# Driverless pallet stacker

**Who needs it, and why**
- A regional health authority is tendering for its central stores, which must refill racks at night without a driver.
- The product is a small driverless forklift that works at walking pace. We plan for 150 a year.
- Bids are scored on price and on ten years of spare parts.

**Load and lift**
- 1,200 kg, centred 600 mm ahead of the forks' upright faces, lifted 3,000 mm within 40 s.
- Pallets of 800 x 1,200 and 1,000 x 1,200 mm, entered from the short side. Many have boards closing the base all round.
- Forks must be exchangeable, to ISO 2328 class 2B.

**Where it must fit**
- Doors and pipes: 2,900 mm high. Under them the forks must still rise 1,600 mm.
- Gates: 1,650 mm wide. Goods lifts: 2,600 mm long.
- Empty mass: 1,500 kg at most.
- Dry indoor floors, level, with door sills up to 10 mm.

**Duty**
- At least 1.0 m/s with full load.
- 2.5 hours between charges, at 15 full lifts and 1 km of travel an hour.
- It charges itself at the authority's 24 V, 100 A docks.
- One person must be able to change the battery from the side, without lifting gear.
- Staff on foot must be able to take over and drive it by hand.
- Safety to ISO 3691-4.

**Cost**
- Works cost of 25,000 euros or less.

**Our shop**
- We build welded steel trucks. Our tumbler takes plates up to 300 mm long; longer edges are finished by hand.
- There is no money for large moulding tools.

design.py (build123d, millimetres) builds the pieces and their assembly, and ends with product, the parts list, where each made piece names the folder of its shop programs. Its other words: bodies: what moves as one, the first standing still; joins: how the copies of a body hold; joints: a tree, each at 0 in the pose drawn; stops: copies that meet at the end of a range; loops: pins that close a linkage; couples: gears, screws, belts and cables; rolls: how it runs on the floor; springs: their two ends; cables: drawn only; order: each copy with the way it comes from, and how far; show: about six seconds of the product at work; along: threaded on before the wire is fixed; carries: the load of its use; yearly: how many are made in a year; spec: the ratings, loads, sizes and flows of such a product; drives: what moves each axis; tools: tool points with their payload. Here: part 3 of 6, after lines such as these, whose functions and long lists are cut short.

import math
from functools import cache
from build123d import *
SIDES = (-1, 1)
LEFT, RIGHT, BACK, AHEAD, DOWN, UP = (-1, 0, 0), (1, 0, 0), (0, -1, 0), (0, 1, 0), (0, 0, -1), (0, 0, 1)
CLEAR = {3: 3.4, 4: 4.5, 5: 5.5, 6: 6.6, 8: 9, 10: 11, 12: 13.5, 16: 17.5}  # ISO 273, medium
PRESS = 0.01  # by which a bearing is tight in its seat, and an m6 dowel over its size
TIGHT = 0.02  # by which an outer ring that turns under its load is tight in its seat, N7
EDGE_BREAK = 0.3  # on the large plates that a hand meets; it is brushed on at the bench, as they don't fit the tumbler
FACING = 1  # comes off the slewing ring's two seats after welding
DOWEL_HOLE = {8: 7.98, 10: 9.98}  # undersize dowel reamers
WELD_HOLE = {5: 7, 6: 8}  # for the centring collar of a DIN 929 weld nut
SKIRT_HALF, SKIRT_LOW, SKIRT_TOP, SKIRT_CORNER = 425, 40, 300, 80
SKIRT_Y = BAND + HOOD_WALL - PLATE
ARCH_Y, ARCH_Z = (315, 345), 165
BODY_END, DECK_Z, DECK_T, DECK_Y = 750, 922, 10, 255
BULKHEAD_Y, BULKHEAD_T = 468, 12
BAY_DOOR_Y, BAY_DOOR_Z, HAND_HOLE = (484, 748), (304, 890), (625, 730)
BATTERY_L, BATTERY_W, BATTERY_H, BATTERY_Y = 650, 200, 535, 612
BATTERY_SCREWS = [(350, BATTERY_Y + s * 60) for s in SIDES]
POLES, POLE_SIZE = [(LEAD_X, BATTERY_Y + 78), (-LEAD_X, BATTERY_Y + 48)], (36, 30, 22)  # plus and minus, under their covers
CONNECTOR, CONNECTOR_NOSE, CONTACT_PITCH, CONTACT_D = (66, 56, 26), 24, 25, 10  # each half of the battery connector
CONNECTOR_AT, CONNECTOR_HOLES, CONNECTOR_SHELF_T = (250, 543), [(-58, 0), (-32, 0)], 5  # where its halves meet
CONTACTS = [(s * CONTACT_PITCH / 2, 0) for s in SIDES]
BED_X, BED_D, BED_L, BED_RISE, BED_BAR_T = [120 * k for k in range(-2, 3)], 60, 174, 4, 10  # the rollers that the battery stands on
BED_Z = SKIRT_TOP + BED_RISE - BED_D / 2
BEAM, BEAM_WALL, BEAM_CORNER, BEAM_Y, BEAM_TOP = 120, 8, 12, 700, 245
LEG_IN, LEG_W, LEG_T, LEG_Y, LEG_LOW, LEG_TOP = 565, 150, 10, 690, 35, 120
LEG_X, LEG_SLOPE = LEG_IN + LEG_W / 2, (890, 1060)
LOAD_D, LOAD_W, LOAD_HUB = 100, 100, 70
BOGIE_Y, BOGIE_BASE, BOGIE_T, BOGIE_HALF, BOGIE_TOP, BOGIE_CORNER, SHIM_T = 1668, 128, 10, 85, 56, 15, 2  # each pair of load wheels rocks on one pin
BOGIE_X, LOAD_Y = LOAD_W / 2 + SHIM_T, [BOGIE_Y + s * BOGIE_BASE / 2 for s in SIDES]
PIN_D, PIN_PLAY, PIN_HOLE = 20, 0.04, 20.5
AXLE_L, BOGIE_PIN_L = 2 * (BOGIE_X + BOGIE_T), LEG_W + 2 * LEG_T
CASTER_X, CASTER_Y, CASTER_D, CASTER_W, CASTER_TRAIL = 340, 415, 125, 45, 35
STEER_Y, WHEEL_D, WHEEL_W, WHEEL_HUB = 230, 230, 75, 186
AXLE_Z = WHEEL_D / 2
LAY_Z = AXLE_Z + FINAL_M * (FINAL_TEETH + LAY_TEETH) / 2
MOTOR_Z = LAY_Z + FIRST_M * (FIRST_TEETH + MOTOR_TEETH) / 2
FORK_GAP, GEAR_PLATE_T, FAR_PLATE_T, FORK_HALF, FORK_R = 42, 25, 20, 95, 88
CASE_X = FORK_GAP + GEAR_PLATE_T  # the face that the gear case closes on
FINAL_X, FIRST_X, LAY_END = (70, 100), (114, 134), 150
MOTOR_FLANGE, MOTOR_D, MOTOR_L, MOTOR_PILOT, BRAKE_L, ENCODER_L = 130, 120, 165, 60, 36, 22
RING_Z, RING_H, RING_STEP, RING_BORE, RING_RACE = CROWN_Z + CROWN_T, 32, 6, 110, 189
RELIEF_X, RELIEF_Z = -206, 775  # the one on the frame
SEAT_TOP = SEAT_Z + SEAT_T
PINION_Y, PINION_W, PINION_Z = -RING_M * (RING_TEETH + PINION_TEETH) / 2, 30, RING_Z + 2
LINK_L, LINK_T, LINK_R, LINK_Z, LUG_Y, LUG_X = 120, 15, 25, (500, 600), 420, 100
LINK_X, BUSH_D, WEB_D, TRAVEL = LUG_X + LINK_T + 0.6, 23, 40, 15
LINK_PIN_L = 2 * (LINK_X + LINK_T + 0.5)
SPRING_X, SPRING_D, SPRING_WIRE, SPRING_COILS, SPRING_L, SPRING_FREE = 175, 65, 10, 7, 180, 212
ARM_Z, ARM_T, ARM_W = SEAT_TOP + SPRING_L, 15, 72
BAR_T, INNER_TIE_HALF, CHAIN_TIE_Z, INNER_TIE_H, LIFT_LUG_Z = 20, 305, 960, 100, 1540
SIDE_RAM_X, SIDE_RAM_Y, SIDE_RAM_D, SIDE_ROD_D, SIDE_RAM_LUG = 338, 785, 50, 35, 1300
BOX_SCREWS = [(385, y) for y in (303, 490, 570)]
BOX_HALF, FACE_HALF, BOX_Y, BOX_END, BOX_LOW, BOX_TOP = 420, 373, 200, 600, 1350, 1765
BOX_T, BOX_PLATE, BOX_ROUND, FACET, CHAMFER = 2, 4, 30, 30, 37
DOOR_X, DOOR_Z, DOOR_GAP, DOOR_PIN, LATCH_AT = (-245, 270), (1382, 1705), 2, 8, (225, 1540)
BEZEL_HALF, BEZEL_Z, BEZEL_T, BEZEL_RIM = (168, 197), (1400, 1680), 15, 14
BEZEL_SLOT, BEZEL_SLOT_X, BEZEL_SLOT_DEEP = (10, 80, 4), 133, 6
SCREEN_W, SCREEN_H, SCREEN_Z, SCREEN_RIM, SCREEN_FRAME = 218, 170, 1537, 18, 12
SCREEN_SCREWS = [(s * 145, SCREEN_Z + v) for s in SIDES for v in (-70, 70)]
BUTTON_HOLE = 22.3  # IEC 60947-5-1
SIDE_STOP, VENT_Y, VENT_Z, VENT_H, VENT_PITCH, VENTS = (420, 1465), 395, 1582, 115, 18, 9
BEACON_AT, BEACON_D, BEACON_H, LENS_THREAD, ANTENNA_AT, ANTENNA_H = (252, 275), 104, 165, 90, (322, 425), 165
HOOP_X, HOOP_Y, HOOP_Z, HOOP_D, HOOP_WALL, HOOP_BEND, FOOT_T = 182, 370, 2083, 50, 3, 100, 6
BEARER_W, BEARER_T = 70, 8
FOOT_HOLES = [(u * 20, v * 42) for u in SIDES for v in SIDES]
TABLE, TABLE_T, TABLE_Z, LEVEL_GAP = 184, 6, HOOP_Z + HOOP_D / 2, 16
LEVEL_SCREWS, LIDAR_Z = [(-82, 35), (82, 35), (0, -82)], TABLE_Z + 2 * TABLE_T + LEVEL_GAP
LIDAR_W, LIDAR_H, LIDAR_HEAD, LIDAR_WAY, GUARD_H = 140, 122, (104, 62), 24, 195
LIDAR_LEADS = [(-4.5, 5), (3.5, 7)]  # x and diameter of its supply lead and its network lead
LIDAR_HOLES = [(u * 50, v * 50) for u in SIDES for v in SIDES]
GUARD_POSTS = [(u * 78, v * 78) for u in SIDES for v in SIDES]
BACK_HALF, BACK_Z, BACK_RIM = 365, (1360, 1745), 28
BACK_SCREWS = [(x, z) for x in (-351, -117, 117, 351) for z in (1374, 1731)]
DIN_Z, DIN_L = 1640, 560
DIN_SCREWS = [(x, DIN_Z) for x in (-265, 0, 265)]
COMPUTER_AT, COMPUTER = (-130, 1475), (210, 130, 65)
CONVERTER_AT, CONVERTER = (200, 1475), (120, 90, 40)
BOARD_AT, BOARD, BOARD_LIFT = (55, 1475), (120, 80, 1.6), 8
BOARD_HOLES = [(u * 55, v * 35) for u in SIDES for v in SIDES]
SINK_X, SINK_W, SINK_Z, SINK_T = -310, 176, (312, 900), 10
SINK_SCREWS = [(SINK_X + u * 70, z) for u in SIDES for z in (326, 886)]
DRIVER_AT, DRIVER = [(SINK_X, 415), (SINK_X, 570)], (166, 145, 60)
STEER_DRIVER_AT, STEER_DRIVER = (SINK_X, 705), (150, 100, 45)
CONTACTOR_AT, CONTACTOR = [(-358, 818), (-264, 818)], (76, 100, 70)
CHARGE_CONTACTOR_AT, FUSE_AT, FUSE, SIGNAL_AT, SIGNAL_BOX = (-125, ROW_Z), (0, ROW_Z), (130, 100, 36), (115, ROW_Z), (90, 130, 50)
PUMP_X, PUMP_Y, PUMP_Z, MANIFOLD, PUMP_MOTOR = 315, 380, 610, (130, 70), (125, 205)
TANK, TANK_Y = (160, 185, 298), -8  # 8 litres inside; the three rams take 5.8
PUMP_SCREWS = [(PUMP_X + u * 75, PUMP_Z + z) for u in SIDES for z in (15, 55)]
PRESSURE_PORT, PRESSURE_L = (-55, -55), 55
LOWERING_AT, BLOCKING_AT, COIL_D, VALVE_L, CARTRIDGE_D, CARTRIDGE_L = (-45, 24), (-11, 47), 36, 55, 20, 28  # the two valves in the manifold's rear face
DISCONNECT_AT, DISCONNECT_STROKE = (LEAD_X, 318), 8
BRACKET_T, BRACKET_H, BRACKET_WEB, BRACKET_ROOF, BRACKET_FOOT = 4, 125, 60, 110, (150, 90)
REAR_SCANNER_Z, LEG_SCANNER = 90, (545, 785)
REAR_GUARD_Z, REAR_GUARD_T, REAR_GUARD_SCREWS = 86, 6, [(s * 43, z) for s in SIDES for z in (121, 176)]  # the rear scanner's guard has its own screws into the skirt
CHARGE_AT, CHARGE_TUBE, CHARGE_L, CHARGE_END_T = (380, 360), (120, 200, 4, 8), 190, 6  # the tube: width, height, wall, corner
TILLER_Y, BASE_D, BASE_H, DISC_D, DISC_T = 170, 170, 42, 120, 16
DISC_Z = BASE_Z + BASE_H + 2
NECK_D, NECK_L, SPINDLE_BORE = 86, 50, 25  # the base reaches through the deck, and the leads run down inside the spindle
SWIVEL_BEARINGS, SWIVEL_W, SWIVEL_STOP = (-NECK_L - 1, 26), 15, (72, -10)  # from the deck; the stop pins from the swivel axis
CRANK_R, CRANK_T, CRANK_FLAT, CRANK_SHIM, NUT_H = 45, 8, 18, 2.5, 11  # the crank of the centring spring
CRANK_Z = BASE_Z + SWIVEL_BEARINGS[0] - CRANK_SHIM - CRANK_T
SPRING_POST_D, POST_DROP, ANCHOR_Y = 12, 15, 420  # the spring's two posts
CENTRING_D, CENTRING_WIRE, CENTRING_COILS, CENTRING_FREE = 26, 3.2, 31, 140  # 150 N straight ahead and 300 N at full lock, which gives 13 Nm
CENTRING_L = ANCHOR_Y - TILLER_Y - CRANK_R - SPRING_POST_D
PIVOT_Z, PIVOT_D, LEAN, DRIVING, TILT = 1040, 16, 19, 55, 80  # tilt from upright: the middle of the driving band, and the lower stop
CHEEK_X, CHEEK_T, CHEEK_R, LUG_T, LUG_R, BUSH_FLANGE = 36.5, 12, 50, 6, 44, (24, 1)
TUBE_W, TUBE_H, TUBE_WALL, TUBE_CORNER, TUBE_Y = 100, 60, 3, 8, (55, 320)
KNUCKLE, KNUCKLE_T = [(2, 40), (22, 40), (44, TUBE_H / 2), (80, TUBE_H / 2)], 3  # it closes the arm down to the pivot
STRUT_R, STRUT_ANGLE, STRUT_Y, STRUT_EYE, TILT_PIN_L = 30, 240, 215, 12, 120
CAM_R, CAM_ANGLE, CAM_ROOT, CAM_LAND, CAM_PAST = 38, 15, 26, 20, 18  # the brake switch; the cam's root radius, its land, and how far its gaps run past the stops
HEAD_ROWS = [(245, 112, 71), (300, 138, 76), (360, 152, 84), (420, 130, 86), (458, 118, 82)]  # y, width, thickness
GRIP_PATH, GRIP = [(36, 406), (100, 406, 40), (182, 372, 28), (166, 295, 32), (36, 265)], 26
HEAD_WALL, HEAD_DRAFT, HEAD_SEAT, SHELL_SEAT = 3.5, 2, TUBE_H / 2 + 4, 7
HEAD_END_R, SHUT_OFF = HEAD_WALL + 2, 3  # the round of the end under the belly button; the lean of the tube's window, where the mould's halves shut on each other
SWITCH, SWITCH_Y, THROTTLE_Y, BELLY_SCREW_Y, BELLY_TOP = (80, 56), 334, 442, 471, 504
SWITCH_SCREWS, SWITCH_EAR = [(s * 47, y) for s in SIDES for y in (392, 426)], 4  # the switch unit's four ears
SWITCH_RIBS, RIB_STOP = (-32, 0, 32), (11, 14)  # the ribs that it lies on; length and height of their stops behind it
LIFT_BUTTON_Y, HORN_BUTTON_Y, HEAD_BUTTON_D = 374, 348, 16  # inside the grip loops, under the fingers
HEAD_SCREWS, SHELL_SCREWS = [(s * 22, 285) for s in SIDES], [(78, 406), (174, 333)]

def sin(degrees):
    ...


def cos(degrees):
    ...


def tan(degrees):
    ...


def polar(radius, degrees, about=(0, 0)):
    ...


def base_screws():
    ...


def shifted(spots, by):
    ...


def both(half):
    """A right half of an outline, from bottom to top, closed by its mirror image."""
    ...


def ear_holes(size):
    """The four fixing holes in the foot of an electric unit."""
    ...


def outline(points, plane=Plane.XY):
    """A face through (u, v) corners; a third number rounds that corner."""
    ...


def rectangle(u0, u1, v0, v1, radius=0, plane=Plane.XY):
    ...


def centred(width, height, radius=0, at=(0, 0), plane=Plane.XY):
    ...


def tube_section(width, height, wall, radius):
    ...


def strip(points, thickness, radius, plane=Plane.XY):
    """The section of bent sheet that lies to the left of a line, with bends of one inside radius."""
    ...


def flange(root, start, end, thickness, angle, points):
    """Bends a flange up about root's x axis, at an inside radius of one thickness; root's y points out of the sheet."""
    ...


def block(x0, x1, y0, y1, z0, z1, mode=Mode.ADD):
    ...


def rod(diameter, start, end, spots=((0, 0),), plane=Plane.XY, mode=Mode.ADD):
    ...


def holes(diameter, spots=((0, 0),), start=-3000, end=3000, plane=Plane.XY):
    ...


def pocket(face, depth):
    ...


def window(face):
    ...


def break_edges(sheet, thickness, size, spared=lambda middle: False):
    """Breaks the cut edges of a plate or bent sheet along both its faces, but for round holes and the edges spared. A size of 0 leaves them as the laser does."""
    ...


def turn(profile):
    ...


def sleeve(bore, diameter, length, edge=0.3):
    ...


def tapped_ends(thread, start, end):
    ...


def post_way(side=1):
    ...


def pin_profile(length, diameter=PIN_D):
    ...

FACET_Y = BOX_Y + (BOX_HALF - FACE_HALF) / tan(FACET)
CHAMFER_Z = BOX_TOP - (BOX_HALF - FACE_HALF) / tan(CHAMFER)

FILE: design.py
def make_left_box_end(edge=EDGE_BREAK):  # sketched on its outer face in y and z; the facet and the chamfer fold inward and meet in a mitre
    run = BOX_HALF - FACE_HALF
    facet_set, chamfer_set = 2 * BOX_T * tan(FACET / 2), 2 * BOX_T * tan(CHAMFER / 2)
    y0, z1 = FACET_Y + facet_set, CHAMFER_Z - chamfer_set
    facet, slope = (run / sin(angle) - BOX_T * cos(angle) - setback - 0.1 for angle, setback in ((FACET, facet_set), (CHAMFER, chamfer_set)))
    with BuildPart() as p:
        extrude(outline([(y0, BOX_LOW), (BOX_END, BOX_LOW), (BOX_END, z1), (y0 + 2, z1), (y0, z1 - 2)]), BOX_T)
        flange(Plane((y0, 0, 0), AHEAD, UP), BOX_LOW, z1 - 2, BOX_T, FACET,
               [(BOX_LOW, 0), (z1 - 2, 0), (BOX_TOP - 12, facet - 10), (BOX_TOP - BOX_ROUND, facet), (BOX_LOW, facet)])
        flange(Plane((0, z1, 0), RIGHT, UP), y0 + 2, BOX_END, BOX_T, CHAMFER,
               [(y0 + 2, 0), (BOX_END, 0), (BOX_END, slope), (BOX_Y + BOX_ROUND, slope), (BOX_Y + 14, slope - 10)])
        for k in range(VENTS):
            window(centred(7, VENT_H, 3, (VENT_Y + (k - (VENTS - 1) / 2) * VENT_PITCH, VENT_Z)))
        break_edges(p.part, BOX_T, edge, spared=lambda middle: math.dist((middle.X, middle.Y), (y0, z1)) < 5)  # the relief between the two bends stays as cut
        holes(BUTTON_HOLE, [SIDE_STOP])
    return p.part


def make_right_box_end(edge=EDGE_BREAK):
    with BuildPart() as p:
        add(make_left_box_end(edge).mirror(Plane.XY))
    return p.part


def make_box_floor(edge=EDGE_BREAK):
    half, inset = BOX_HALF - BOX_T, BOX_T * tan(FACET / 2)
    with BuildPart() as p:
        extrude(outline(both([(FACE_HALF - 1.5, BOX_Y + BOX_T), (half, FACET_Y + inset + 0.5, 4), (half, BOX_END - BOX_PLATE)])), BOX_PLATE)
        for s in SIDES:
            window(post_way(s))
            holes(WELD_HOLE[6], [(s * x, y) for x, y in BOX_SCREWS])
        break_edges(p.part, BOX_PLATE, edge)
    return p.part


def make_roof_bearer():  # it carries a foot of the hoop
    with BuildPart() as p:
        extrude(rectangle(-BEARER_W / 2, BEARER_W / 2, BOX_Y + BOX_ROUND, BOX_END - BOX_PLATE), BEARER_T)
        holes(6, shifted(FOOT_HOLES, (0, HOOP_Y)))
        holes(BUTTON_HOLE, [(0, HOOP_Y)])
    return p.part


def make_box_frame(edge=EDGE_BREAK):
    half = BOX_HALF - BOX_T
    with BuildPart() as p:
        extrude(outline(both([(half, BOX_LOW), (half, CHAMFER_Z - 1.2, 4), (FACE_HALF - 1.6, BOX_TOP - BOX_T)])), BOX_PLATE)
        window(rectangle(BACK_RIM - BACK_HALF, BACK_HALF - BACK_RIM, BACK_Z[0] + BACK_RIM, BACK_Z[1] - BACK_RIM, 12))
        break_edges(p.part, BOX_PLATE, edge)
        holes(4, BACK_SCREWS)
    return p.part


def make_back_panel(edge=EDGE_BREAK):  # it carries and cools the controls
    with BuildPart() as p:
        extrude(rectangle(-BACK_HALF, BACK_HALF, *BACK_Z, 8), BOX_PLATE)
        break_edges(p.part, BOX_PLATE, edge)
        holes(CLEAR[4], BACK_SCREWS)
        holes(4, DIN_SCREWS + shifted(ear_holes(COMPUTER), COMPUTER_AT) + shifted(ear_holes(CONVERTER), CONVERTER_AT))
        holes(4.2, shifted(BOARD_HOLES, BOARD_AT))
    return p.part


def make_door(edge=EDGE_BREAK):
    with BuildPart() as p:
        extrude(rectangle(*DOOR_X, *DOOR_Z, 2), BOX_T)
        window(centred(SCREEN_W + 2 * SCREEN_RIM + 2, SCREEN_H + 2 * SCREEN_RIM + 2, 3, (0, SCREEN_Z)))
        break_edges(p.part, BOX_T, edge)
        holes(BUTTON_HOLE, [LATCH_AT])
        holes(CLEAR[4], SCREEN_SCREWS)
    return p.part


def make_door_stop():
    with BuildPart() as p:
        extrude(rectangle(DOOR_X[1] - 10, DOOR_X[1] + 22, LATCH_AT[1] - 25, LATCH_AT[1] + 25, 3), BAR_T)
    return p.part


def make_hinge_pin():  # z = 0 on the door's edge, the pin points into the door
    with BuildPart() as p:
        block(-7, 7, BOX_T - DOOR_PIN, 6, -DOOR_GAP - 22, -DOOR_GAP - 1)
        rod(10, -DOOR_GAP - 1, 0.9)
        rod(6, 0, 22)
    return p.part


def make_hinge_leaf():
    with BuildPart() as p:
        block(-7, 7, BOX_T - DOOR_PIN, 6, 1, 26)
        holes(6.1)
    return p.part


def bezel_outline(inset, z=0):
    low, high = BEZEL_HALF
    return outline(both([(low - inset, BEZEL_Z[0] + inset, 6), (high - inset * 1.1, BEZEL_Z[1] - inset, 6)]), Plane.XY.offset(z))


def screen_frame(grow=0):
    return centred(SCREEN_W + 2 * (SCREEN_FRAME + grow), SCREEN_H + 2 * (SCREEN_FRAME + grow), 6)


def bezel_slot():
    return centred(*BEZEL_SLOT, (BEZEL_SLOT_X, SCREEN_Z), Plane.XY.offset(BEZEL_T))


def make_bezel():
    with BuildPart() as p:
        extrude(bezel_outline(0), BEZEL_T)
        pocket(bezel_outline(BEZEL_RIM, BEZEL_T - 3), 3)
        window(Pos(0, SCREEN_Z) * screen_frame(1))
        pocket(bezel_slot(), -BEZEL_SLOT_DEEP)
        holes(4, SCREEN_SCREWS, end=BEZEL_T - 5)
    return p.part


def make_screen_case():  # z = 0 on the outside of the door
    with BuildPart() as p:
        extrude(centred(SCREEN_W + 2 * SCREEN_RIM, SCREEN_H + 2 * SCREEN_RIM, 3), -42)
        extrude(centred(2 * SCREEN_SCREWS[-1][0] + 16, SCREEN_H + 10, 5, plane=Plane.XY.offset(-BOX_T)), -3)
        extrude(screen_frame(), BEZEL_T - 6)
        pocket(centred(SCREEN_W, SCREEN_H, 6), BEZEL_T)
        holes(CLEAR[4], shifted(SCREEN_SCREWS, (0, -SCREEN_Z)))
    return p.part


def make_screen_glass():
    with BuildPart() as p:
        extrude(centred(SCREEN_W - 2, SCREEN_H - 2, 6), 5)
    return p.part


def panel_stem(length=40):
    """What a 22 mm fitting has behind its panel: the thread for the ring nut, and the contact block."""
    rod(22, -18, 0)
    rod(20, -length, -18)


def make_latch_body():
    with BuildPart() as p:
        extrude(centred(30, 112, 12, (0, 0)), 6)
        rod(22, -BOX_T - BAR_T + 0.5, 0)
        holes(14.1)
    return p.part


def make_latch_handle():
    cam, barrel = -BOX_T - BAR_T, (0, -35)
    with BuildPart() as p:
        rod(14, cam, 6.1)
        extrude(rectangle(-9, 9, -50, 12, 8, Plane.XY.offset(6.1)), 8)
        rod(22, 6.1, 17, [barrel])
        pocket(centred(2, 9, 0, barrel, Plane.XY.offset(17)), -8)  # the keyhole
        extrude(centred(8, 8, plane=Plane.XY.offset(cam)), -3.8)
        holes(5, end=cam + 10)
    return p.part


def make_latch_cam():
    with BuildPart() as p:
        extrude(rectangle(-12, 56, -12, 12, 6), BOX_PLATE)
        chamfer(p.faces().sort_by(Axis.Z)[0].edges(), 1.5)  # the ramp that draws the door shut
        window(centred(8.2, 8.2))
    return p.part


def make_button():
    with BuildPart() as p:
        turn([(0, 0), (15, 0), (15, 9, 2), (11.5, 9), (11.5, 11, 1), (0, 11)])
        panel_stem()
    return p.part


def make_warning_lamp():
    with BuildPart() as p:
        extrude(centred(44, 44, 5), 8)
        rod(24, 8, 12)
        panel_stem()
    return p.part


def make_key_switch():
    with BuildPart() as p:
        turn([(0, 0), (15, 0), (15, 9, 2), (9, 9), (9, 14), (0, 14)])
        extrude(rectangle(-11, 11, 14, 36, 5, Plane.YZ), 1.2, both=True)
        panel_stem()
    return p.part


def make_stop_button():
    with BuildPart() as p:
        revolve(outline([(0, 0), (15, 0), (15, 10), (10, 10), (10, 17), (20, 19), (20, 30, 6), (0, 32)], Plane.XZ), Axis.Z)
        panel_stem()
    return p.part


def make_stop_collar():
    with BuildPart() as p:
        rod(60, 0, 1.5)
        holes(BUTTON_HOLE)
    return p.part

def make_ring_nut():
    with BuildPart() as p:
        extrude(outline([polar(15.5, 45 * k) for k in range(8)]), 6)
        holes(22)
    return p.part


def make_beacon_base():
    with BuildPart() as p:
        turn([(0, 0), (BEACON_D / 2 - 6, 0), (BEACON_D / 2 + 2, 14), (BEACON_D / 2 + 2, 42, 2), (LENS_THREAD / 2, 42), (LENS_THREAD / 2, 28), (0, 28)])
        panel_stem(24)
    return p.part


def make_beacon_lens():
    with BuildPart() as p:
        revolve(outline([(0, 30), (LENS_THREAD / 2, 30), (LENS_THREAD / 2, 42), (BEACON_D / 2, 42), (BEACON_D / 2 - 3, BEACON_H, 36), (0, BEACON_H)], Plane.XZ), Axis.Z)
    return p.part


def make_antenna():
    with BuildPart() as p:
        turn([(0, 0), (14, 0), (14, 6, 2), (7.5, 6), (7.5, 45), (6, ANTENNA_H, 2), (0, ANTENNA_H)])
        panel_stem(24)
    return p.part


def make_hoop():
    low = BOX_TOP + FOOT_T
    with BuildPart() as p:
        with BuildLine() as path:
            FilletPolyline((-HOOP_X, 0, low), (-HOOP_X, 0, HOOP_Z), (HOOP_X, 0, HOOP_Z), (HOOP_X, 0, low), radius=HOOP_BEND)
        with BuildSketch(Plane((-HOOP_X, 0, low))):
            Circle(HOOP_D / 2)
            Circle(HOOP_D / 2 - HOOP_WALL, mode=Mode.SUBTRACT)
        sweep(path=path.line)
        holes(LIDAR_WAY, start=HOOP_Z)  # passes the M12 plugs of the lidar's two leads in turn
    return p.part


def make_hoop_foot():
    with BuildPart() as p:
        extrude(centred(62, 108, 10), FOOT_T)
        holes(CLEAR[6], FOOT_HOLES)
        holes(BUTTON_HOLE)
    return p.part


def make_lidar_table():
    with BuildPart() as p:
        extrude(centred(TABLE, TABLE, 12), TABLE_T)
        holes(6, LEVEL_SCREWS)
        holes(LIDAR_WAY)
    return p.part


def make_lidar_grommet():  # z = 0 on the table
    with BuildPart() as p:
        turn([(0, -TABLE_T), (LIDAR_WAY / 2 + 0.4, -TABLE_T, 1), (LIDAR_WAY / 2 + 0.4, 0), (15, 0), (15, 3, 1.5), (0, 3)])
        for x, diameter in LIDAR_LEADS:
            holes(diameter, [(x, 0)])
    return p.part


def make_levelling_plate():  # set level between three pairs of nuts
    with BuildPart() as p:
        extrude(centred(TABLE, TABLE, 12), TABLE_T)
        holes(CLEAR[6], LEVEL_SCREWS)
        holes(CLEAR[5], LIDAR_HOLES + GUARD_POSTS)
        holes(LIDAR_WAY)
    return p.part


def make_lidar():
    with BuildPart() as p:
        extrude(centred(LIDAR_W, LIDAR_W, 14), LIDAR_H)
        chamfer(p.faces().sort_by(Axis.Z)[-1].edges(), 5)
        holes(5, LIDAR_HOLES, end=12)
    return p.part


def make_lidar_head():
    with BuildPart() as p:
        turn([(0, 0), (LIDAR_HEAD[0] / 2, 0), (LIDAR_HEAD[0] / 2, LIDAR_HEAD[1], 4), (0, LIDAR_HEAD[1])])
    return p.part


def make_guard_post():
    with BuildPart() as p:
        rod(10, 0, GUARD_H)
        tapped_ends(5, 0, GUARD_H)
    return p.part


def make_lidar_roof():
    with BuildPart() as p:
        extrude(centred(TABLE, TABLE, 12), BOX_PLATE)
        holes(CLEAR[5], GUARD_POSTS)
    return p.part


# Electric and hydraulic units, z = 0 on the face that they are screwed to

def make_unit(size, screw, fins=0, studs=()):
    """A boxed unit on a foot with four holes; fins cool it, studs take the power leads."""
    width, height, depth = size
    with BuildPart() as p:
        extrude(centred(width, height, 4), 4)
        extrude(centred(width, height - 28, 4), depth - (10 if fins or studs else 0))
        for k in range(fins):
            x = (k - (fins - 1) / 2) * (width - 20) / (fins - 1)
            block(x - 1.5, x + 1.5, 14 - height / 2, height / 2 - 14, depth - 10, depth)
        if studs:
            rod(16, depth - 10, depth, studs)
        holes(CLEAR[screw], ear_holes(size))
    return p.part


DRIVER_STUDS = [(-60, 35), (-60, -35), (0, -35), (30, -35), (60, -35)]  # B+, B-, U, V, W
PAIR_STUDS = [(0, -22), (0, 22)]
STEER_STUDS = [(-55, 0), (-30, 0)]  # B+, B-
FUSE_STUDS = [(45, -22), (45, 22), (0, 22), (-45, -22), (-45, 22)]  # the main fuse out and in, the charging fuse, the minus bar out and in


def make_heat_sink():
    with BuildPart() as p:
        extrude(rectangle(SINK_X - SINK_W / 2, SINK_X + SINK_W / 2, *SINK_Z, 6), SINK_T)
        holes(CLEAR[8], SINK_SCREWS)
        holes(5, SINK_UNIT_SCREWS)
    return p.part


SINK_UNIT_SCREWS, ROW_SCREWS = ([spot for size, middle in units for spot in shifted(ear_holes(size), middle)] for units in (
    [*[(DRIVER, at) for at in DRIVER_AT], (STEER_DRIVER, STEER_DRIVER_AT), *[(CONTACTOR, at) for at in CONTACTOR_AT]],
    [(CONTACTOR, CHARGE_CONTACTOR_AT), (FUSE, FUSE_AT), (SIGNAL_BOX, SIGNAL_AT)]))


def make_din_rail():  # EN 60715, 35 x 7.5
    with BuildPart() as p:
        extrude(outline(both([(13.5, 0), (13.5, 6.5), (17.5, 6.5), (17.5, 7.5), (12.5, 7.5), (12.5, 1)]), Plane.YZ), DIN_L / 2, both=True)
        holes(CLEAR[4], [(x, 0) for x, _ in DIN_SCREWS])
    return p.part


def make_module(width, depth):  # its foot clips on the EN 60715 rail
    height = 100 if depth > 60 else 56
    with BuildPart() as p:
        extrude(outline(both([(height / 2, 3), (height / 2, depth * 0.6), (height / 2 - 14, depth * 0.6), (height / 2 - 14, depth)]), Plane.YZ), width / 2, both=True)
        window(outline(both([(19, 0), (19, 3), (16.9, 5.5), (16.9, 6.5), (17.5, 6.5), (17.5, 7.5)]), Plane.YZ))
    return p.part


def make_io_board():
    with BuildPart() as p:
        extrude(centred(*BOARD[:2]), BOARD[2])
        holes(3.2, BOARD_HOLES)
    return p.part


def make_battery():  # twelve cells in a steel tray with lifting eyes, a handle and a foot for two bolts; z = 0 on the floor plate
    end, top = BATTERY_L / 2, BED_RISE + BATTERY_H
    with BuildPart() as p:
        extrude(centred(BATTERY_L, BATTERY_W, 4, plane=Plane.XY.offset(BED_RISE)), BATTERY_H)
        extrude(rectangle(end - 12, BATTERY_SCREWS[0][0] + 18, 15 - BATTERY_W / 2, BATTERY_W / 2 - 15, 8), 6)
        rod(26, top, top + 14, [((k - 5.5) * BATTERY_L / 12.5, 0) for k in range(12)])
        for spot in shifted(POLES, (0, -BATTERY_Y)):
            extrude(centred(*POLE_SIZE[:2], 4, spot, Plane.XY.offset(top)), POLE_SIZE[2])
        for s in SIDES:
            extrude(strip([(30, top), (30, top + 24), (-30, top + 24), (-30, top)], 8, 6, Plane.YZ.offset(s * (end - 4) - 4)), 8)
        extrude(strip([(end, -70), (end + 60, -70), (end + 60, 70), (end, 70)], 14, 10, Plane.XY.offset(HAND_HOLE[1] - SKIRT_TOP - 7)), 14)
        holes(CLEAR[10], shifted(BATTERY_SCREWS, (0, -BATTERY_Y)), end=6)
    return p.part


def connector_nose(play):
    """The section of the plug's nose; one cut corner keys it."""
    y, z = CONNECTOR[1] / 2 - 3 + play, CONNECTOR[2] / 2 - 3 + play
    return outline([(-y, -z), (y, -z), (y, z - 6), (y - 6, z), (-y, z)], Plane.YZ)


def make_battery_socket():  # x = 0 on its mouth; it stays on the truck, above the battery's way out
    length, width, height = CONNECTOR
    with BuildPart() as p:
        extrude(centred(width, height, 3, plane=Plane.YZ), -length)
        pocket(connector_nose(0.2), -CONNECTOR_NOSE - 1)
        rod(CONTACT_D, -CONNECTOR_NOSE - 1, -4, CONTACTS, Plane.YZ)
        holes(CLEAR[6], CONNECTOR_HOLES)
    return p.part


def make_battery_plug():  # on the battery's flying leads; its shrouded, sprung sleeves grip the socket's pins
    length, width, height = CONNECTOR
    with BuildPart() as p:
        extrude(centred(width, height, 3, plane=Plane.YZ), length)
        extrude(centred(10, width + 20, 4, (length - 5, 0)), height / 2 - 3, both=True)  # finger grips
        extrude(connector_nose(0), -CONNECTOR_NOSE)
        holes(CONTACT_D - TIGHT, CONTACTS, end=0, plane=Plane.YZ)
    return p.part


def make_socket_shelf():
    length, width, _ = CONNECTOR
    wall = BULKHEAD_Y + BULKHEAD_T - CONNECTOR_AT[1]
    with BuildPart() as p:
        extrude(outline([(-length - 5, wall), (0, wall), (0, width / 2, 6), (-length - 5, width / 2, 6)]), CONNECTOR_SHELF_T)
        holes(6, CONNECTOR_HOLES)
    return p.part


def make_disconnect():  # z = 0 on the deck
    with BuildPart() as p:
        extrude(centred(70, 66, 6, plane=Plane.XY.offset(-DECK_T)), -85)
        rod(22, -DECK_T, 10)
        holes(8.1, start=-20)
        holes(14.2, start=-24 - DISCONNECT_STROKE, end=-20)
    return p.part


def make_disconnect_plunger():  # it carries the bridge of the contacts
    with BuildPart() as p:
        turn([(0, -24), (7, -24), (7, -20), (4, -20), (4, 32, 0.6), (0, 32)])
    return p.part


def make_disconnect_knob():
    with BuildPart() as p:
        revolve(outline([(4, 18), (13, 18), (15, 34), (28, 38), (28, 54, 8), (0, 56), (0, 34), (4, 34)], Plane.XZ), Axis.Z)
    return p.part


def make_pump_manifold():  # with gear pump, check, relief and proportional lowering valves
    side, height = MANIFOLD
    reach = BULKHEAD_Y - PUMP_Y
    with BuildPart() as p:
        block(-side / 2, side / 2, -side / 2, reach, 0, height)
        block(-85, 85, reach - 12, reach, 0, height)
        rod(COIL_D, side / 2, side / 2 + VALVE_L, [LOWERING_AT], Plane.XZ)  # the lowering valve's coil
        holes(CARTRIDGE_D, [BLOCKING_AT], side / 2 - CARTRIDGE_L - 2, side / 2, Plane.XZ)  # M20 x 1.5 cavity, between the rams' port and the lowering valve
        rod(22, side / 2, side / 2 + 8, [(SIDE_RAM_X - PUMP_X, height / 2)], Plane.XZ)  # G3/8 port
        holes(CLEAR[8], shifted(PUMP_SCREWS, (-PUMP_X, -PUMP_Z)), plane=Plane.XZ)
        holes(10, [PRESSURE_PORT], start=height - 12)  # M10 x 1 gauge port, on the rams' side of the check valve
    return p.part


def make_blocking_valve():  # its spring shuts it, and no oil reaches the lowering valve until its coil is fed
    with BuildPart() as p:
        rod(CARTRIDGE_D, -CARTRIDGE_L, 0)
        extrude(hexagon(24), 10)
        rod(COIL_D, 10, VALVE_L)
    return p.part


def make_pressure_sensor():
    with BuildPart() as p:
        rod(10, -9, 0)
        extrude(hexagon(17), 10)
        rod(18, 10, PRESSURE_L)
    return p.part


def make_oil_tank():
    with BuildPart() as p:
        extrude(centred(*TANK[:2], 16, (0, TANK_Y)), -TANK[2])
        fillet(p.faces().sort_by(Axis.Z)[0].edges(), 10)
        rod(26, 0, 25, [(50, -82)])  # filler and breather
    return p.part


def make_pump_motor():
    with BuildPart() as p:
        turn([(0, 0), (MANIFOLD[0] / 2, 0), (MANIFOLD[0] / 2, 14), (PUMP_MOTOR[0] / 2, 14), (PUMP_MOTOR[0] / 2, PUMP_MOTOR[1], 8), (0, PUMP_MOTOR[1])])
        block(-30, 30, -PUMP_MOTOR[0] / 2 - 18, 0, PUMP_MOTOR[1] - 70, PUMP_MOTOR[1] - 20)
    return p.part


# Tiller

BASE_SEAT = 34 - PRESS / 2
TILLER_BASE = [(BASE_SEAT, -NECK_L, 0.5), (NECK_D / 2, -NECK_L, 1), (NECK_D / 2, 0), (BASE_D / 2, 0, 0.5), (BASE_D / 2, BASE_H, 5), (BASE_SEAT, BASE_H, 0.5),
               (BASE_SEAT, SWIVEL_BEARINGS[1]), (30, SWIVEL_BEARINGS[1]), (30, SWIVEL_BEARINGS[0] + SWIVEL_W), (BASE_SEAT, SWIVEL_BEARINGS[0] + SWIVEL_W)]
SPINDLE_END, SPINDLE_THREAD, FLAT_END = CRANK_Z - NUT_H - 2.5 - DISC_Z, NUT_H + 5, CRANK_Z + CRANK_T + 1 - DISC_Z
SPINDLE = [(SPINDLE_BORE / 2, SPINDLE_END, 1), (20, SPINDLE_END, 1), (20, FLAT_END), (20 + PRESS / 2, FLAT_END + 1), (20 + PRESS / 2, -3), (24, -3), (24, 0), (DISC_D / 2, 0, 0.5),
           (DISC_D / 2, DISC_T, 2), (SPINDLE_BORE / 2, DISC_T, 1)]
SWIVEL_SPACER = sleeve(40.2, 48, SWIVEL_BEARINGS[1] - SWIVEL_BEARINGS[0] - SWIVEL_W)
SWIVEL_STOPS = [(s * SWIVEL_STOP[0], SWIVEL_STOP[1]) for s in SIDES]
STRUT_FOOT, CAM_SWITCH = polar(STRUT_R, STRUT_ANGLE), polar(CAM_R, CAM_ANGLE)  # y and z from the pivot


def make_tiller_base():  # seats for two 6008
    with BuildPart() as p:
        turn(TILLER_BASE)
        holes(CLEAR[6], base_screws())
        holes(11, base_screws(), start=BASE_H - 12)
        holes(DOWEL_HOLE[10], SWIVEL_STOPS, start=BASE_H - 17)
    return p.part


def make_tiller_spindle():  # M40 x 1.5 at its foot for the nut, and a flat for the crank
    with BuildPart() as p:
        turn(SPINDLE)
        block(-20, 20, CRANK_FLAT, 30, SPINDLE_END, FLAT_END, Mode.SUBTRACT)
        holes(DOWEL_HOLE[10], [(0, DISC_T / 2)], -DISC_D / 2, -DISC_D / 2 + 22, Plane.XZ)
    return p.part


def make_swivel_spacer():  # the nut clamps the two inner rings through it
    with BuildPart() as p:
        turn(SWIVEL_SPACER)
    return p.part


def make_spindle_nut():
    with BuildPart() as p:
        turn([(20, 0), (29, 0, 0.5), (29, NUT_H - 3), (25, NUT_H), (20, NUT_H)])
        with PolarLocations(29, 4):
            Box(5, 6, 30, mode=Mode.SUBTRACT)
    return p.part


def make_centring_crank():
    with BuildPart() as p:
        with BuildSketch():
            Circle(27)
            add(rectangle(-12, 12, 0, CRANK_R + 12, 10))
            Circle(20.1, mode=Mode.SUBTRACT)
            add(rectangle(-12, 12, CRANK_FLAT + 0.1, 22))
        extrude(amount=CRANK_T)
        holes(8, [(0, CRANK_R)])
    return p.part


def make_centring_lug():
    with BuildPart() as p:
        extrude(outline(both([(12, ANCHOR_Y - 14, 8), (20, BULKHEAD_Y)])), CRANK_T)
        holes(8, [(0, ANCHOR_Y)])
    return p.part


def make_spring_post():  # z = 0 on its shoulder
    rim = SPRING_POST_D / 2
    with BuildPart() as p:
        turn([(0, -CRANK_T), (4, -CRANK_T, 0.6), (4, 0), (rim, 0), (rim, POST_DROP - 2.5), (4, POST_DROP - 2.5), (4, POST_DROP + 2.5), (rim, POST_DROP + 2.5),
              (rim, POST_DROP + 13, 0.5), (0, POST_DROP + 13)])
        pocket(hexagon(5, POST_DROP + 7), 6)
    return p.part


def make_centring_spring():
    with BuildPart() as p:
        rod(CENTRING_D, 0, CENTRING_L)
        holes(CENTRING_D - 2 * CENTRING_WIRE)
    return p.part


def make_tiller_cheek():
    low = DISC_Z + DISC_T - PIVOT_Z
    with BuildPart() as p:
        with BuildSketch():
            Circle(CHEEK_R)  # it backs the gaps of the lug's cam, so that they catch no finger
            add(rectangle(-30, 30, low, 0))
            add(rectangle(-30, 30, low - 10, low), mode=Mode.SUBTRACT)
        extrude(amount=CHEEK_T)
        holes(PIVOT_D + 2)
        holes(DOWEL_HOLE[8], [STRUT_FOOT])
        holes(12, [CAM_SWITCH])
    return p.part


def make_pivot_bush():  # z = 0 on the cheek's outer face; its flange keeps the cam 1 to 2 from the brake switch
    bore, seat, rim, lip = PIVOT_D / 2 + 0.01, PIVOT_D / 2 + 1, BUSH_FLANGE[0] / 2, BUSH_FLANGE[1]
    with BuildPart() as p:
        turn([(bore, -CHEEK_T, 0.3), (seat, -CHEEK_T, 0.3), (seat, 0), (rim, 0), (rim, lip), (bore, lip, 0.3)])
    return p.part


def cam_gap(first, last):
    """What is cut from the lug's rim, so that the brake switch sees no steel between two tilts."""
    with BuildSketch() as sketch:
        add(outline([(0, 0), *[polar(2 * LUG_R, CAM_ANGLE - tilt) for tilt in (first, last)]]))
        Circle(CAM_ROOT, mode=Mode.SUBTRACT)
        fillet(sketch.vertices().sort_by_distance((0, 0, 0))[:2], 2)
    return sketch.sketch


def make_tiller_lug():  # sketched as it stands; its slot ends the tilt both ways, and only the land between the two gaps in its rim frees the brake
    gaps = [cam_gap(-CAM_PAST, DRIVING - CAM_LAND / 2), cam_gap(DRIVING + CAM_LAND / 2, TILT + CAM_PAST)]
    with BuildPart() as p:
        with BuildSketch():
            Circle(LUG_R)
            add(rectangle(-TUBE_H / 2 + 8, TUBE_H / 2 - 8, 0, TUBE_Y[0] + 60, 8).rotate(Axis.Z, LEAN))
            SlotArc(Edge.make_three_point_arc(*[polar(STRUT_R, STRUT_ANGLE - 1 - (TILT - 2) * k / 2) for k in range(3)]), 9.4, mode=Mode.SUBTRACT)
            add(gaps, mode=Mode.SUBTRACT)
        extrude(amount=LUG_T)
        holes(PIVOT_D + 0.2)
    return p.part


PIVOT_L = TUBE_W + 2 * LUG_T
PIVOT_PIN = pin_profile(PIVOT_L, PIVOT_D)


def make_pivot_pin():
    with BuildPart() as p:
        turn(PIVOT_PIN)
        tapped_ends(8, 0, PIVOT_L)
    return p.part


def make_tiller_tube():
    with BuildPart() as p:
        extrude(Plane.XZ.offset(-TUBE_Y[1]) * tube_section(TUBE_W, TUBE_H, TUBE_WALL, TUBE_CORNER), TUBE_Y[1] - TUBE_Y[0], dir=BACK)
        holes(8.2, [(STRUT_Y, 0)], plane=Plane.YZ)
        holes(WELD_HOLE[5], HEAD_SCREWS)
    return p.part


def make_knuckle_plate():
    with BuildPart() as p:
        extrude(strip(KNUCKLE, KNUCKLE_T, KNUCKLE_T, Plane.YZ), CHEEK_X - 2, both=True)
    return p.part


SPACER_TUBE, FOOT_SPACER_L, SLEEVE_L = (14, 2.5), CHEEK_X - STRUT_EYE / 2 - 0.3, TUBE_W - 2 * TUBE_WALL - 0.1


def make_strut_spacer(length):
    diameter, wall = SPACER_TUBE
    with BuildPart() as p:
        rod(diameter, 0, length)
        holes(diameter - 2 * wall)
    return p.part


def make_strut_foot_spacer():
    return make_strut_spacer(FOOT_SPACER_L)


def make_strut_sleeve():  # the strut's eye turns on it, and the screw clamps the tube on its ends
    return make_strut_spacer(SLEEVE_L)


def strut_way(tilt):
    """From the gas strut's foot to its head, in y and z."""
    head = polar(STRUT_Y, 90 + LEAN + tilt)
    return Vector(0, head[0] - STRUT_FOOT[0], head[1] - STRUT_FOOT[1])


STRUT_L, STRUT_STROKE = strut_way(0).length, strut_way(0).length - strut_way(TILT).length


def make_strut_rod():
    with BuildPart() as p:
        rod(17, -STRUT_EYE / 2, STRUT_EYE / 2, plane=Plane.YZ)
        rod(8, 0, STRUT_L - 105)
        holes(8.1, plane=Plane.YZ)
    return p.part


def make_strut_barrel():
    with BuildPart() as p:
        rod(21, -STRUT_EYE / 2, STRUT_EYE / 2, [(0, STRUT_L)], Plane.YZ)
        rod(8, STRUT_L - 16, STRUT_L)
        rod(18, STRUT_L - 125, STRUT_L - 14)
        holes(8.06, end=STRUT_L - 25)
        holes(SPACER_TUBE[0] + 0.15, [(0, STRUT_L)], plane=Plane.YZ)
    return p.part


def grip_loop(side, radius):
    with BuildPart() as p:
        path = outline([(side * u, *rest) for u, *rest in GRIP_PATH]).outer_wire()
        outer, inner = (path.offset_2d(d * radius, Kind.INTERSECTION) for d in (1, -1))
        extrude(Face(outer, [inner]), radius, dir=UP)
        fillet(p.faces().sort_by(Axis.Z)[-1].edges(), radius - 2)
    return p.part


@cache
def head_half(inset):
    """Half of the tiller head as a solid, inset from its outer face."""
    with BuildPart() as p:
        loft([outline(both([(width / 2 - inset, 0), (width / 2 - inset - thick / 2 * tan(HEAD_DRAFT), thick / 2 - inset, 16 - inset)]), Plane.XZ.offset(-y)) for y, width, thick in HEAD_ROWS])
        for (y, _, _), way in ((HEAD_ROWS[0], 1), (HEAD_ROWS[-1], -1)):
            split(bisect_by=Plane((0, y + way * (inset + 0.1), 0), RIGHT, (0, way * cos(HEAD_DRAFT), -sin(HEAD_DRAFT))))
        fillet(p.faces().sort_by(Axis.Y)[-1].edges().sort_by(Axis.Z)[1:], HEAD_END_R - inset)
        for s in SIDES:
            add(grip_loop(s, GRIP / 2 - inset))
    return p.part


def switch_rib():  # the switch unit lies on it, and a push on the belly button goes into its stop
    (length, height), seat, roof, top = RIB_STOP, SWITCH[1] / 2, 45, HEAD_ROWS[-1][0]
    low, lean = seat - height, tan(HEAD_DRAFT / 2)
    with BuildPart() as p:
        extrude(outline([(SWITCH_Y - length - (roof - low) * lean, roof), (SWITCH_Y - length, low), (SWITCH_Y - height * lean, low), (SWITCH_Y, seat), (top, seat), (top, roof)], Plane.YZ), 2, both=True)
        extrude(outline(both([(0.8, low), (0.8 + (roof - low) * lean, roof)]), Plane.XZ), -top, mode=Mode.INTERSECT)
    return p.part


@cache
def head_room():
    """What the mould's core leaves open: the inside between the ribs and bosses, the seats of tube and switch, and the screw holes."""
    top, mouth, seat = HEAD_ROWS[-1][0], HEAD_ROWS[0][0] - 5, TUBE_W / 2 + 0.2
    with BuildPart() as p:
        add(head_half(HEAD_WALL))
        holes(12, HEAD_SCREWS, start=TUBE_H / 2)
        for diameter, spots in ((12, SHELL_SCREWS), (8, [(-u, v) for u, v in SHELL_SCREWS])):
            with Locations(*[(u, v, GRIP / 4) for u, v in spots]):
                Cone(diameter / 2, diameter / 2 + 0.3, GRIP / 2, mode=Mode.SUBTRACT)
        add([Pos(x, 0) * switch_rib() for x in SWITCH_RIBS], mode=Mode.SUBTRACT)
        with Locations(*[(u, v, SWITCH[1] / 2 + 8) for u, v in SWITCH_SCREWS]):
            Cone(3.7, 4, 16, mode=Mode.SUBTRACT)
        rod(2.8, 0, SWITCH[1] / 2 + 10, SWITCH_SCREWS)
        extrude(outline(both([(seat + TUBE_H / 2 * tan(SHUT_OFF), 0), (seat, TUBE_H / 2, TUBE_CORNER)]), Plane.XZ.offset(-mouth)), TUBE_Y[1] + 1 - mouth, dir=AHEAD)
        split(bisect_by=Plane((0, mouth + 1, 0), RIGHT, (0, cos(SHUT_OFF), -sin(SHUT_OFF))))
        rod(22.4, -top - 5, 10 - top, plane=Plane.XZ)
        rod(10.4, -70, 70, [(THROTTLE_Y, 0)], Plane.YZ)
        rod(HEAD_BUTTON_D + 0.6, -80, 80, [(y, 0) for y in (LIFT_BUTTON_Y, HORN_BUTTON_Y)], Plane.YZ)
        rod(CLEAR[5], TUBE_H / 2 - 1, HEAD_SEAT, HEAD_SCREWS)
        rod(3.8, 0, SHELL_SEAT, SHELL_SCREWS)
        rod(2.8, 0, 10.5, [(-u, v) for u, v in SHELL_SCREWS])
        split(bisect_by=Plane.XY)
    return p.part


def screw_wells():
    with BuildPart() as p:
        rod(11, HEAD_SEAT, 50, HEAD_SCREWS)
        rod(7.5, SHELL_SEAT, 50, SHELL_SCREWS)
    return p.part


def make_head_shell():  # two like halves make the head
    with BuildPart() as p:
        add(head_half(0))
        add([head_room(), screw_wells()], mode=Mode.SUBTRACT)
    return p.part


def make_tiller_switch():  # screwed by its ears to one shell, so that its spindle and buttons run free in their holes
    with BuildPart() as p:
        extrude(centred(*SWITCH, 4, plane=Plane.XZ.offset(-SWITCH_Y)), SWITCH_Y + 5 - HEAD_ROWS[-1][0])
        for x, y in SWITCH_SCREWS[2:]:
            extrude(centred(2 * x + 10, 10, 3, (0, y), Plane.XY.offset(SWITCH[1] / 2)), -SWITCH_EAR)
        holes(3.8, SWITCH_SCREWS)
        rod(10, -66, 66, [(THROTTLE_Y, 0)], Plane.YZ)
        rod(22, -HEAD_ROWS[-1][0] - 20, -HEAD_ROWS[-1][0] + 5, plane=Plane.XZ)
    return p.part


def make_head_button():  # z = 0 on the side of the switch unit
    with BuildPart() as p:
        rod(HEAD_BUTTON_D, 0, 41)
        fillet(p.faces().sort_by(Axis.Z)[-1].edges(), 3)
    return p.part


def make_butterfly():
    with BuildPart() as p:
        rod(42, 0, 28)
        extrude(rectangle(-9, 9, -36, 36, 8), 28)
        fillet(p.faces().sort_by(Axis.Z)[-1].edges(), 3)
    return p.part


def make_belly_button():
    low = HEAD_ROWS[-1][0] + 5
    with BuildPart() as p:
        extrude(outline([(low, -40), (BELLY_TOP, -30, 22), (BELLY_TOP - 8, 52, 28), (low - 32, 58, 4), (low - 32, 48), (low, 46)], Plane.YZ), 46, both=True)
        fillet(p.faces().filter_by(Axis.X).edges().filter_by(lambda e: e.center().Y > low + 1), 3)
        holes(22.3, start=-low - 15, end=-low, plane=Plane.XZ)
        holes(4, [(0, BELLY_SCREW_Y)], end=0)
    return p.part


# Standard parts

HEADS = {"ISO4762": {4: (7, 4), 5: (8.5, 5), 6: (10, 6), 8: (13, 8), 10: (16, 10), 12: (18, 12)}, "ISO4017": {6: (10, 4), 10: (16, 6.4), 12: (18, 7.5)},
         "ISO7380": {4: (7.6, 2.2), 5: (9.5, 2.75), 6: (10.5, 3.3), 8: (14, 4.4), 10: (17.5, 5.5)}, "ISO7045": {3: (5.6, 2.4)}, "TAPPING": {3.5: (6.6, 2.9)}}
WELD_NUTS = {5: (10, 4, 0.7), 6: (11, 5, 0.75)}  # DIN 929: across flats, height, and height of the collar
NUTS = {6: (10, 5.2), 8: (13, 6.8), 12: (18, 6), 16: (24, 14.8)}
# The lower swivel bearing carries the tiller's angle sensor; it is drawn at the plain bearing's sizes
BEARINGS = {"6008 sensor": (40, 68, 15), "6204": (20, 47, 14), "6206": (30, 62, 16), "6207": (35, 72, 17), "3206": (30, 62, 23.8), "6008": (40, 68, 15)}


def hexagon(flats, z=0):
    return outline([polar(flats / 2 / cos(30), 60 * k) for k in range(6)], Plane.XY.offset(z))


@cache
def make_screw(name):
    standard, size = name.split()
    d, length = map(float, size.lstrip("M").split("x"))
    across, high = HEADS[standard][d]
    with BuildPart() as p:
        turn([(0, -length), (d / 2, -length, 0.6 if d > 4 else 0.4), (d / 2, 0), (0, 0)])
        if standard == "ISO4017":
            extrude(hexagon(across), high)
        else:
            edge = 0.1 * high if standard == "ISO4762" else 0.7 * high
            turn([(0, 0), (across / 2, 0), (across / 2, high, edge), (0, high)])
            pocket(hexagon(0.6 * d, high / 2), high)
    return p.part


def make_set_screw(d, length):
    with BuildPart() as p:
        turn([(0, -length), (d / 2, -length, 0.4), (d / 2, 0), (0, 0)])
        pocket(hexagon(d / 2), -d)
    return p.part


@cache
def make_nut(d):
    flats, height = NUTS[d]
    with BuildPart() as p:
        extrude(hexagon(flats), height)
        holes(d)
    return p.part


def make_weld_nut(d):  # as it sits when its three pips have melted down
    flats, height, collar = WELD_NUTS[d]
    with BuildPart() as p:
        extrude(hexagon(flats), height)
        rod(WELD_HOLE[d] - 0.1, -collar, 0)
        holes(d)
    return p.part


def make_strut_nut():
    with BuildPart() as p:
        add(make_nut(8))
        rod(12, NUTS[8][1], 9.2)  # the nylon insert
        holes(8)
    return p.part


@cache
def make_washer(bore, outside, thickness):
    with BuildPart() as p:
        rod(outside, 0, thickness)
        holes(bore)
    return p.part


@cache
def make_dowel(d, length):
    with BuildPart() as p:
        turn([(0, 0), (d / 2, 0, d / 10), (d / 2, length, d / 10), (0, length)])
    return p.part


def make_spring_pin(d, length):  # its slit is left out
    with BuildPart() as p:
        turn(sleeve(0.6 * d, d, length))
    return p.part


@cache
def make_ring(number, outer):
    bore, outside, width = BEARINGS[number]
    race = bore + 0.32 * (outside - bore)
    with BuildPart() as p:
        turn(sleeve(race + 0.1, outside, width) if outer else sleeve(bore, race, width))
    return p.part


# Places

def aim(point, way=UP, x_way=None):
    """A place at point whose z runs along way."""
    return Plane(point, x_dir=x_way or (RIGHT if way[0] == 0 else AHEAD), z_dir=way).location


def beside(side, inner, thickness, y=0, z=0):
    """For a plate sketched in y and z, that stands inner from the middle of the truck."""
    return aim((inner if side > 0 else -inner - thickness, y, z), RIGHT)


def across(front, x=0, z=0):
    """For a plate sketched in x and z, whose face toward the forks lies at front."""
    return aim((x, front, z), BACK)


def flipped(side, z, thickness):
    """For a level plate sketched for the right side: the left one is turned over."""
    return Pos(0, 0, z) if side > 0 else Pos(0, 0, z + thickness) * Rot(0, 180, 0)


def outward(side, x, y, z):
    return aim((side * x, y, z), (side, 0, 0))


def on(place, spots, z=0, way=UP):
    """Places at spots of another piece."""
    return [place * aim((u, v, z), way) for u, v in spots]


# Standard parts by their use. Screws and plain nuts on the wheels, drive unit, mast, carriage and tiller are set with medium threadlocker.
STANDARD = {
    "Rail screw": "ISO7380 M6x14", "Edge screw": "ISO7380 M6x12", "Hood screw": "ISO7380 M6x12", "Stay screw": "ISO7380 M6x16", "Cover screw": "ISO7380 M6x10", "Scanner screw": "ISO7380 M5x16",
    "Leg scanner screw": "ISO7380 M5x12", "Bracket screw": "ISO7380 M6x12", "Charger screw": "ISO4762 M8x25", "Brush screw": "ISO7380 M6x20", "Pin screw": "ISO7380 M10x20",
    "Caster bolt": "ISO4017 M10x20", "Shaft bolt": "ISO4017 M12x25", "Case screw": "ISO4762 M8x25", "Motor screw": "ISO4762 M8x25", "Ring screw": "ISO4762 M10x35",
    "Seat screw": "ISO4762 M10x40", "Servo screw": "ISO4762 M8x25", "Pinion screw": "ISO7380 M8x16", "Guide screw": "ISO4762 M12x40", "Ram screw": "ISO4762 M10x25",
    "Lug screw": "ISO4762 M10x35", "Plunger screw": "ISO4762 M10x20", "Crosshead screw": "ISO4762 M10x60", "Mesh screw": "ISO7380 M6x12", "Junction screw": "ISO4762 M5x12",
    "Clamp screw": "ISO4762 M5x40", "Fork stop": "ISO4762 M10x16", "Post screw": "ISO7380 M8x16", "Box screw": "ISO4762 M6x16", "Panel screw": "ISO7380 M4x8", "Unit screw": "ISO7380 M4x8",
    "Din screw": "ISO7380 M4x6", "Board screw": "ISO7045 M3x6", "Screen screw": "ISO7380 M4x12", "Cam screw": "ISO7380 M5x12", "Hoop screw": "ISO7380 M6x16",
    "Levelling screw": "ISO4017 M6x55", "Lidar screw": "ISO4762 M5x16", "Roof screw": "ISO7380 M5x12", "Sink screw": "ISO4762 M8x20", "Driver screw": "ISO4762 M5x12",
    "Pump screw": "ISO4762 M8x25", "Battery bolt": "ISO4017 M10x16", "Base screw": "ISO4762 M6x40", "Pivot screw": "ISO7380 M8x16", "Strut screw": "ISO4762 M8x110",
    "Head screw": "ISO7380 M5x12", "Shell screw": "TAPPING 3.5x16", "Bed screw": "ISO7380 M8x20", "Far screw": "ISO4762 M10x35", "Stop screw": "ISO4762 M10x40",
    "Guard screw": "ISO7380 M8x16", "Skirt screw": "ISO7380 M5x8", "Wheel bolt": "ISO4017 M12x35", "Relief screw": "ISO4762 M5x30", "Tip screw": "ISO7045 M3x10",
    "Socket screw": "ISO4762 M6x30", "Switch screw": "TAPPING 3.5x13",
    "Axle screw": "ISO4026 M5x10", "Far dowel": "ISO2338 10x32", "Ring dowel": "ISO2338 8x24",
    "Levelling nut": "ISO4032 M6", "Strut nut": "ISO7040 M8", "Anchor nut": "ISO4032 M16", "Switch nut": "ISO4035 M12x1", "Case dowel": "ISO2338 8x24",
    "Belly screw": "ISO4026 M4x16", "Board standoff": "STANDOFF M3x12", "Cam washer": "ISO7089 M5"}
WASHERS = {"Pin washer": (10.5, 30, 2.5), "Shaft washer": (13.5, 44, 4), "Bearing washer": (13, 37, 3), "Small washer": (8.4, 24, 2), "Hood washer": (6.4, 18, 1.6)}
SHIMS = {"Axle shim": (PIN_D, 28, SHIM_T), "Crank shim": (40, 50, CRANK_SHIM)}  # DIN 988


def screws(name, places):
    return [place * make_screw(STANDARD[name]) for place in places]


def washers(name, places):
    return [place * make_washer(*WASHERS[name]) for place in places]


def shims(name, places):
    bore, outside, thickness = SHIMS[name]
    return [place * make_washer(bore + 0.1, outside, thickness) for place in places]


def over(name, places):
    """The places on top of those washers."""
    return [place * Pos(0, 0, WASHERS[name][2]) for place in places]


def several(piece, places):
    return [place * piece for place in places]


STEER = Pos(0, STEER_Y, 0)
FORK_PLATE = STEER * aim((FORK_GAP, 0, 0), RIGHT)
FAR_PLATE = STEER * aim((-FORK_GAP, 0, 0), LEFT, BACK)
CASE = STEER * aim((CASE_X, 0, 0), RIGHT)

WHEEL, LAY, MOTOR = (STEER * aim((0, 0, z), RIGHT, UP) for z in (AXLE_Z, LAY_Z, MOTOR_Z))
STATOR = MOTOR * Pos(0, 0, FORK_GAP)
BRAKE, ENCODER = STATOR * Pos(0, 0, -MOTOR_L), STATOR * Pos(0, 0, -MOTOR_L - BRAKE_L)
RING = STEER * aim((0, 0, RING_Z), UP, BACK)
PINION_AT = STEER * aim((0, PINION_Y, PINION_Z), UP, BACK)
SERVO = STEER * Pos(0, PINION_Y, SEAT_TOP)
RELIEFS = [STEER * Pos(0, 0, RING_Z + FACING), STEER * aim((RELIEF_X, 0, RELIEF_Z), LEFT, UP)]
LINK_PINS = [(y, z) for z in LINK_Z for y in (LUG_Y - LINK_L, LUG_Y)]
LINK_ENDS = [outward(s, LINK_PIN_L / 2, y, z) for y, z in LINK_PINS for s in SIDES]
GUIDE_TOPS = [Pos(s * SPRING_X, STEER_Y, ARM_Z + ARM_T + TRAVEL) for s in SIDES]
SHAFT_ENDS = [WHEEL * aim((0, 0, -FORK_GAP - FAR_PLATE_T), DOWN), WHEEL * Pos(0, 0, FINAL_X[1])]
LOAD_WHEELS = [aim((s * LEG_X, y, LOAD_D / 2), RIGHT) for s in SIDES for y in LOAD_Y]
LOAD_BEARINGS = [wheel * aim((0, 0, s * LOAD_W / 2), (0, 0, -s)) for wheel in LOAD_WHEELS for s in SIDES]
BOGIES = [Pos(s * LEG_X, BOGIE_Y, LOAD_D / 2) for s in SIDES]
BOGIE_PLATES = [bogie * beside(s, BOGIE_X, BOGIE_T) for bogie in BOGIES for s in SIDES]
BOGIE_SHIMS, BOGIE_ENDS = ([bogie * outward(s, x, 0, 0) for bogie in BOGIES for s in SIDES] for x in (LEG_W / 2 - LEG_T - SHIM_T, BOGIE_PIN_L / 2))
AXLE_SCREWS = [plate * outward(s, (BOGIE_BASE + PIN_D - PIN_PLAY) / 2 + 10, 0, BOGIE_T / 2) for plate in BOGIE_PLATES for s in SIDES]
BED_SPINDLES = [aim((x, BATTERY_Y - BED_L / 2, BED_Z), AHEAD) for x in BED_X]
CASTERS = [Pos(s * CASTER_X, CASTER_Y, ARCH_Z) for s in SIDES]

SCANNERS = [Pos(0, SKIRT_Y + BRACKET_T - REAR_GUARD_T, REAR_SCANNER_Z), *[Pos(s * LEG_SCANNER[0], LEG_SCANNER[1], BEAM_TOP) * Rot(0, 0, s * 90) for s in SIDES]]
CHARGER = outward(-1, SKIRT_HALF + CHARGE_L, *CHARGE_AT)
BRUSH = CHARGER * Pos(0, 0, CHARGE_END_T)
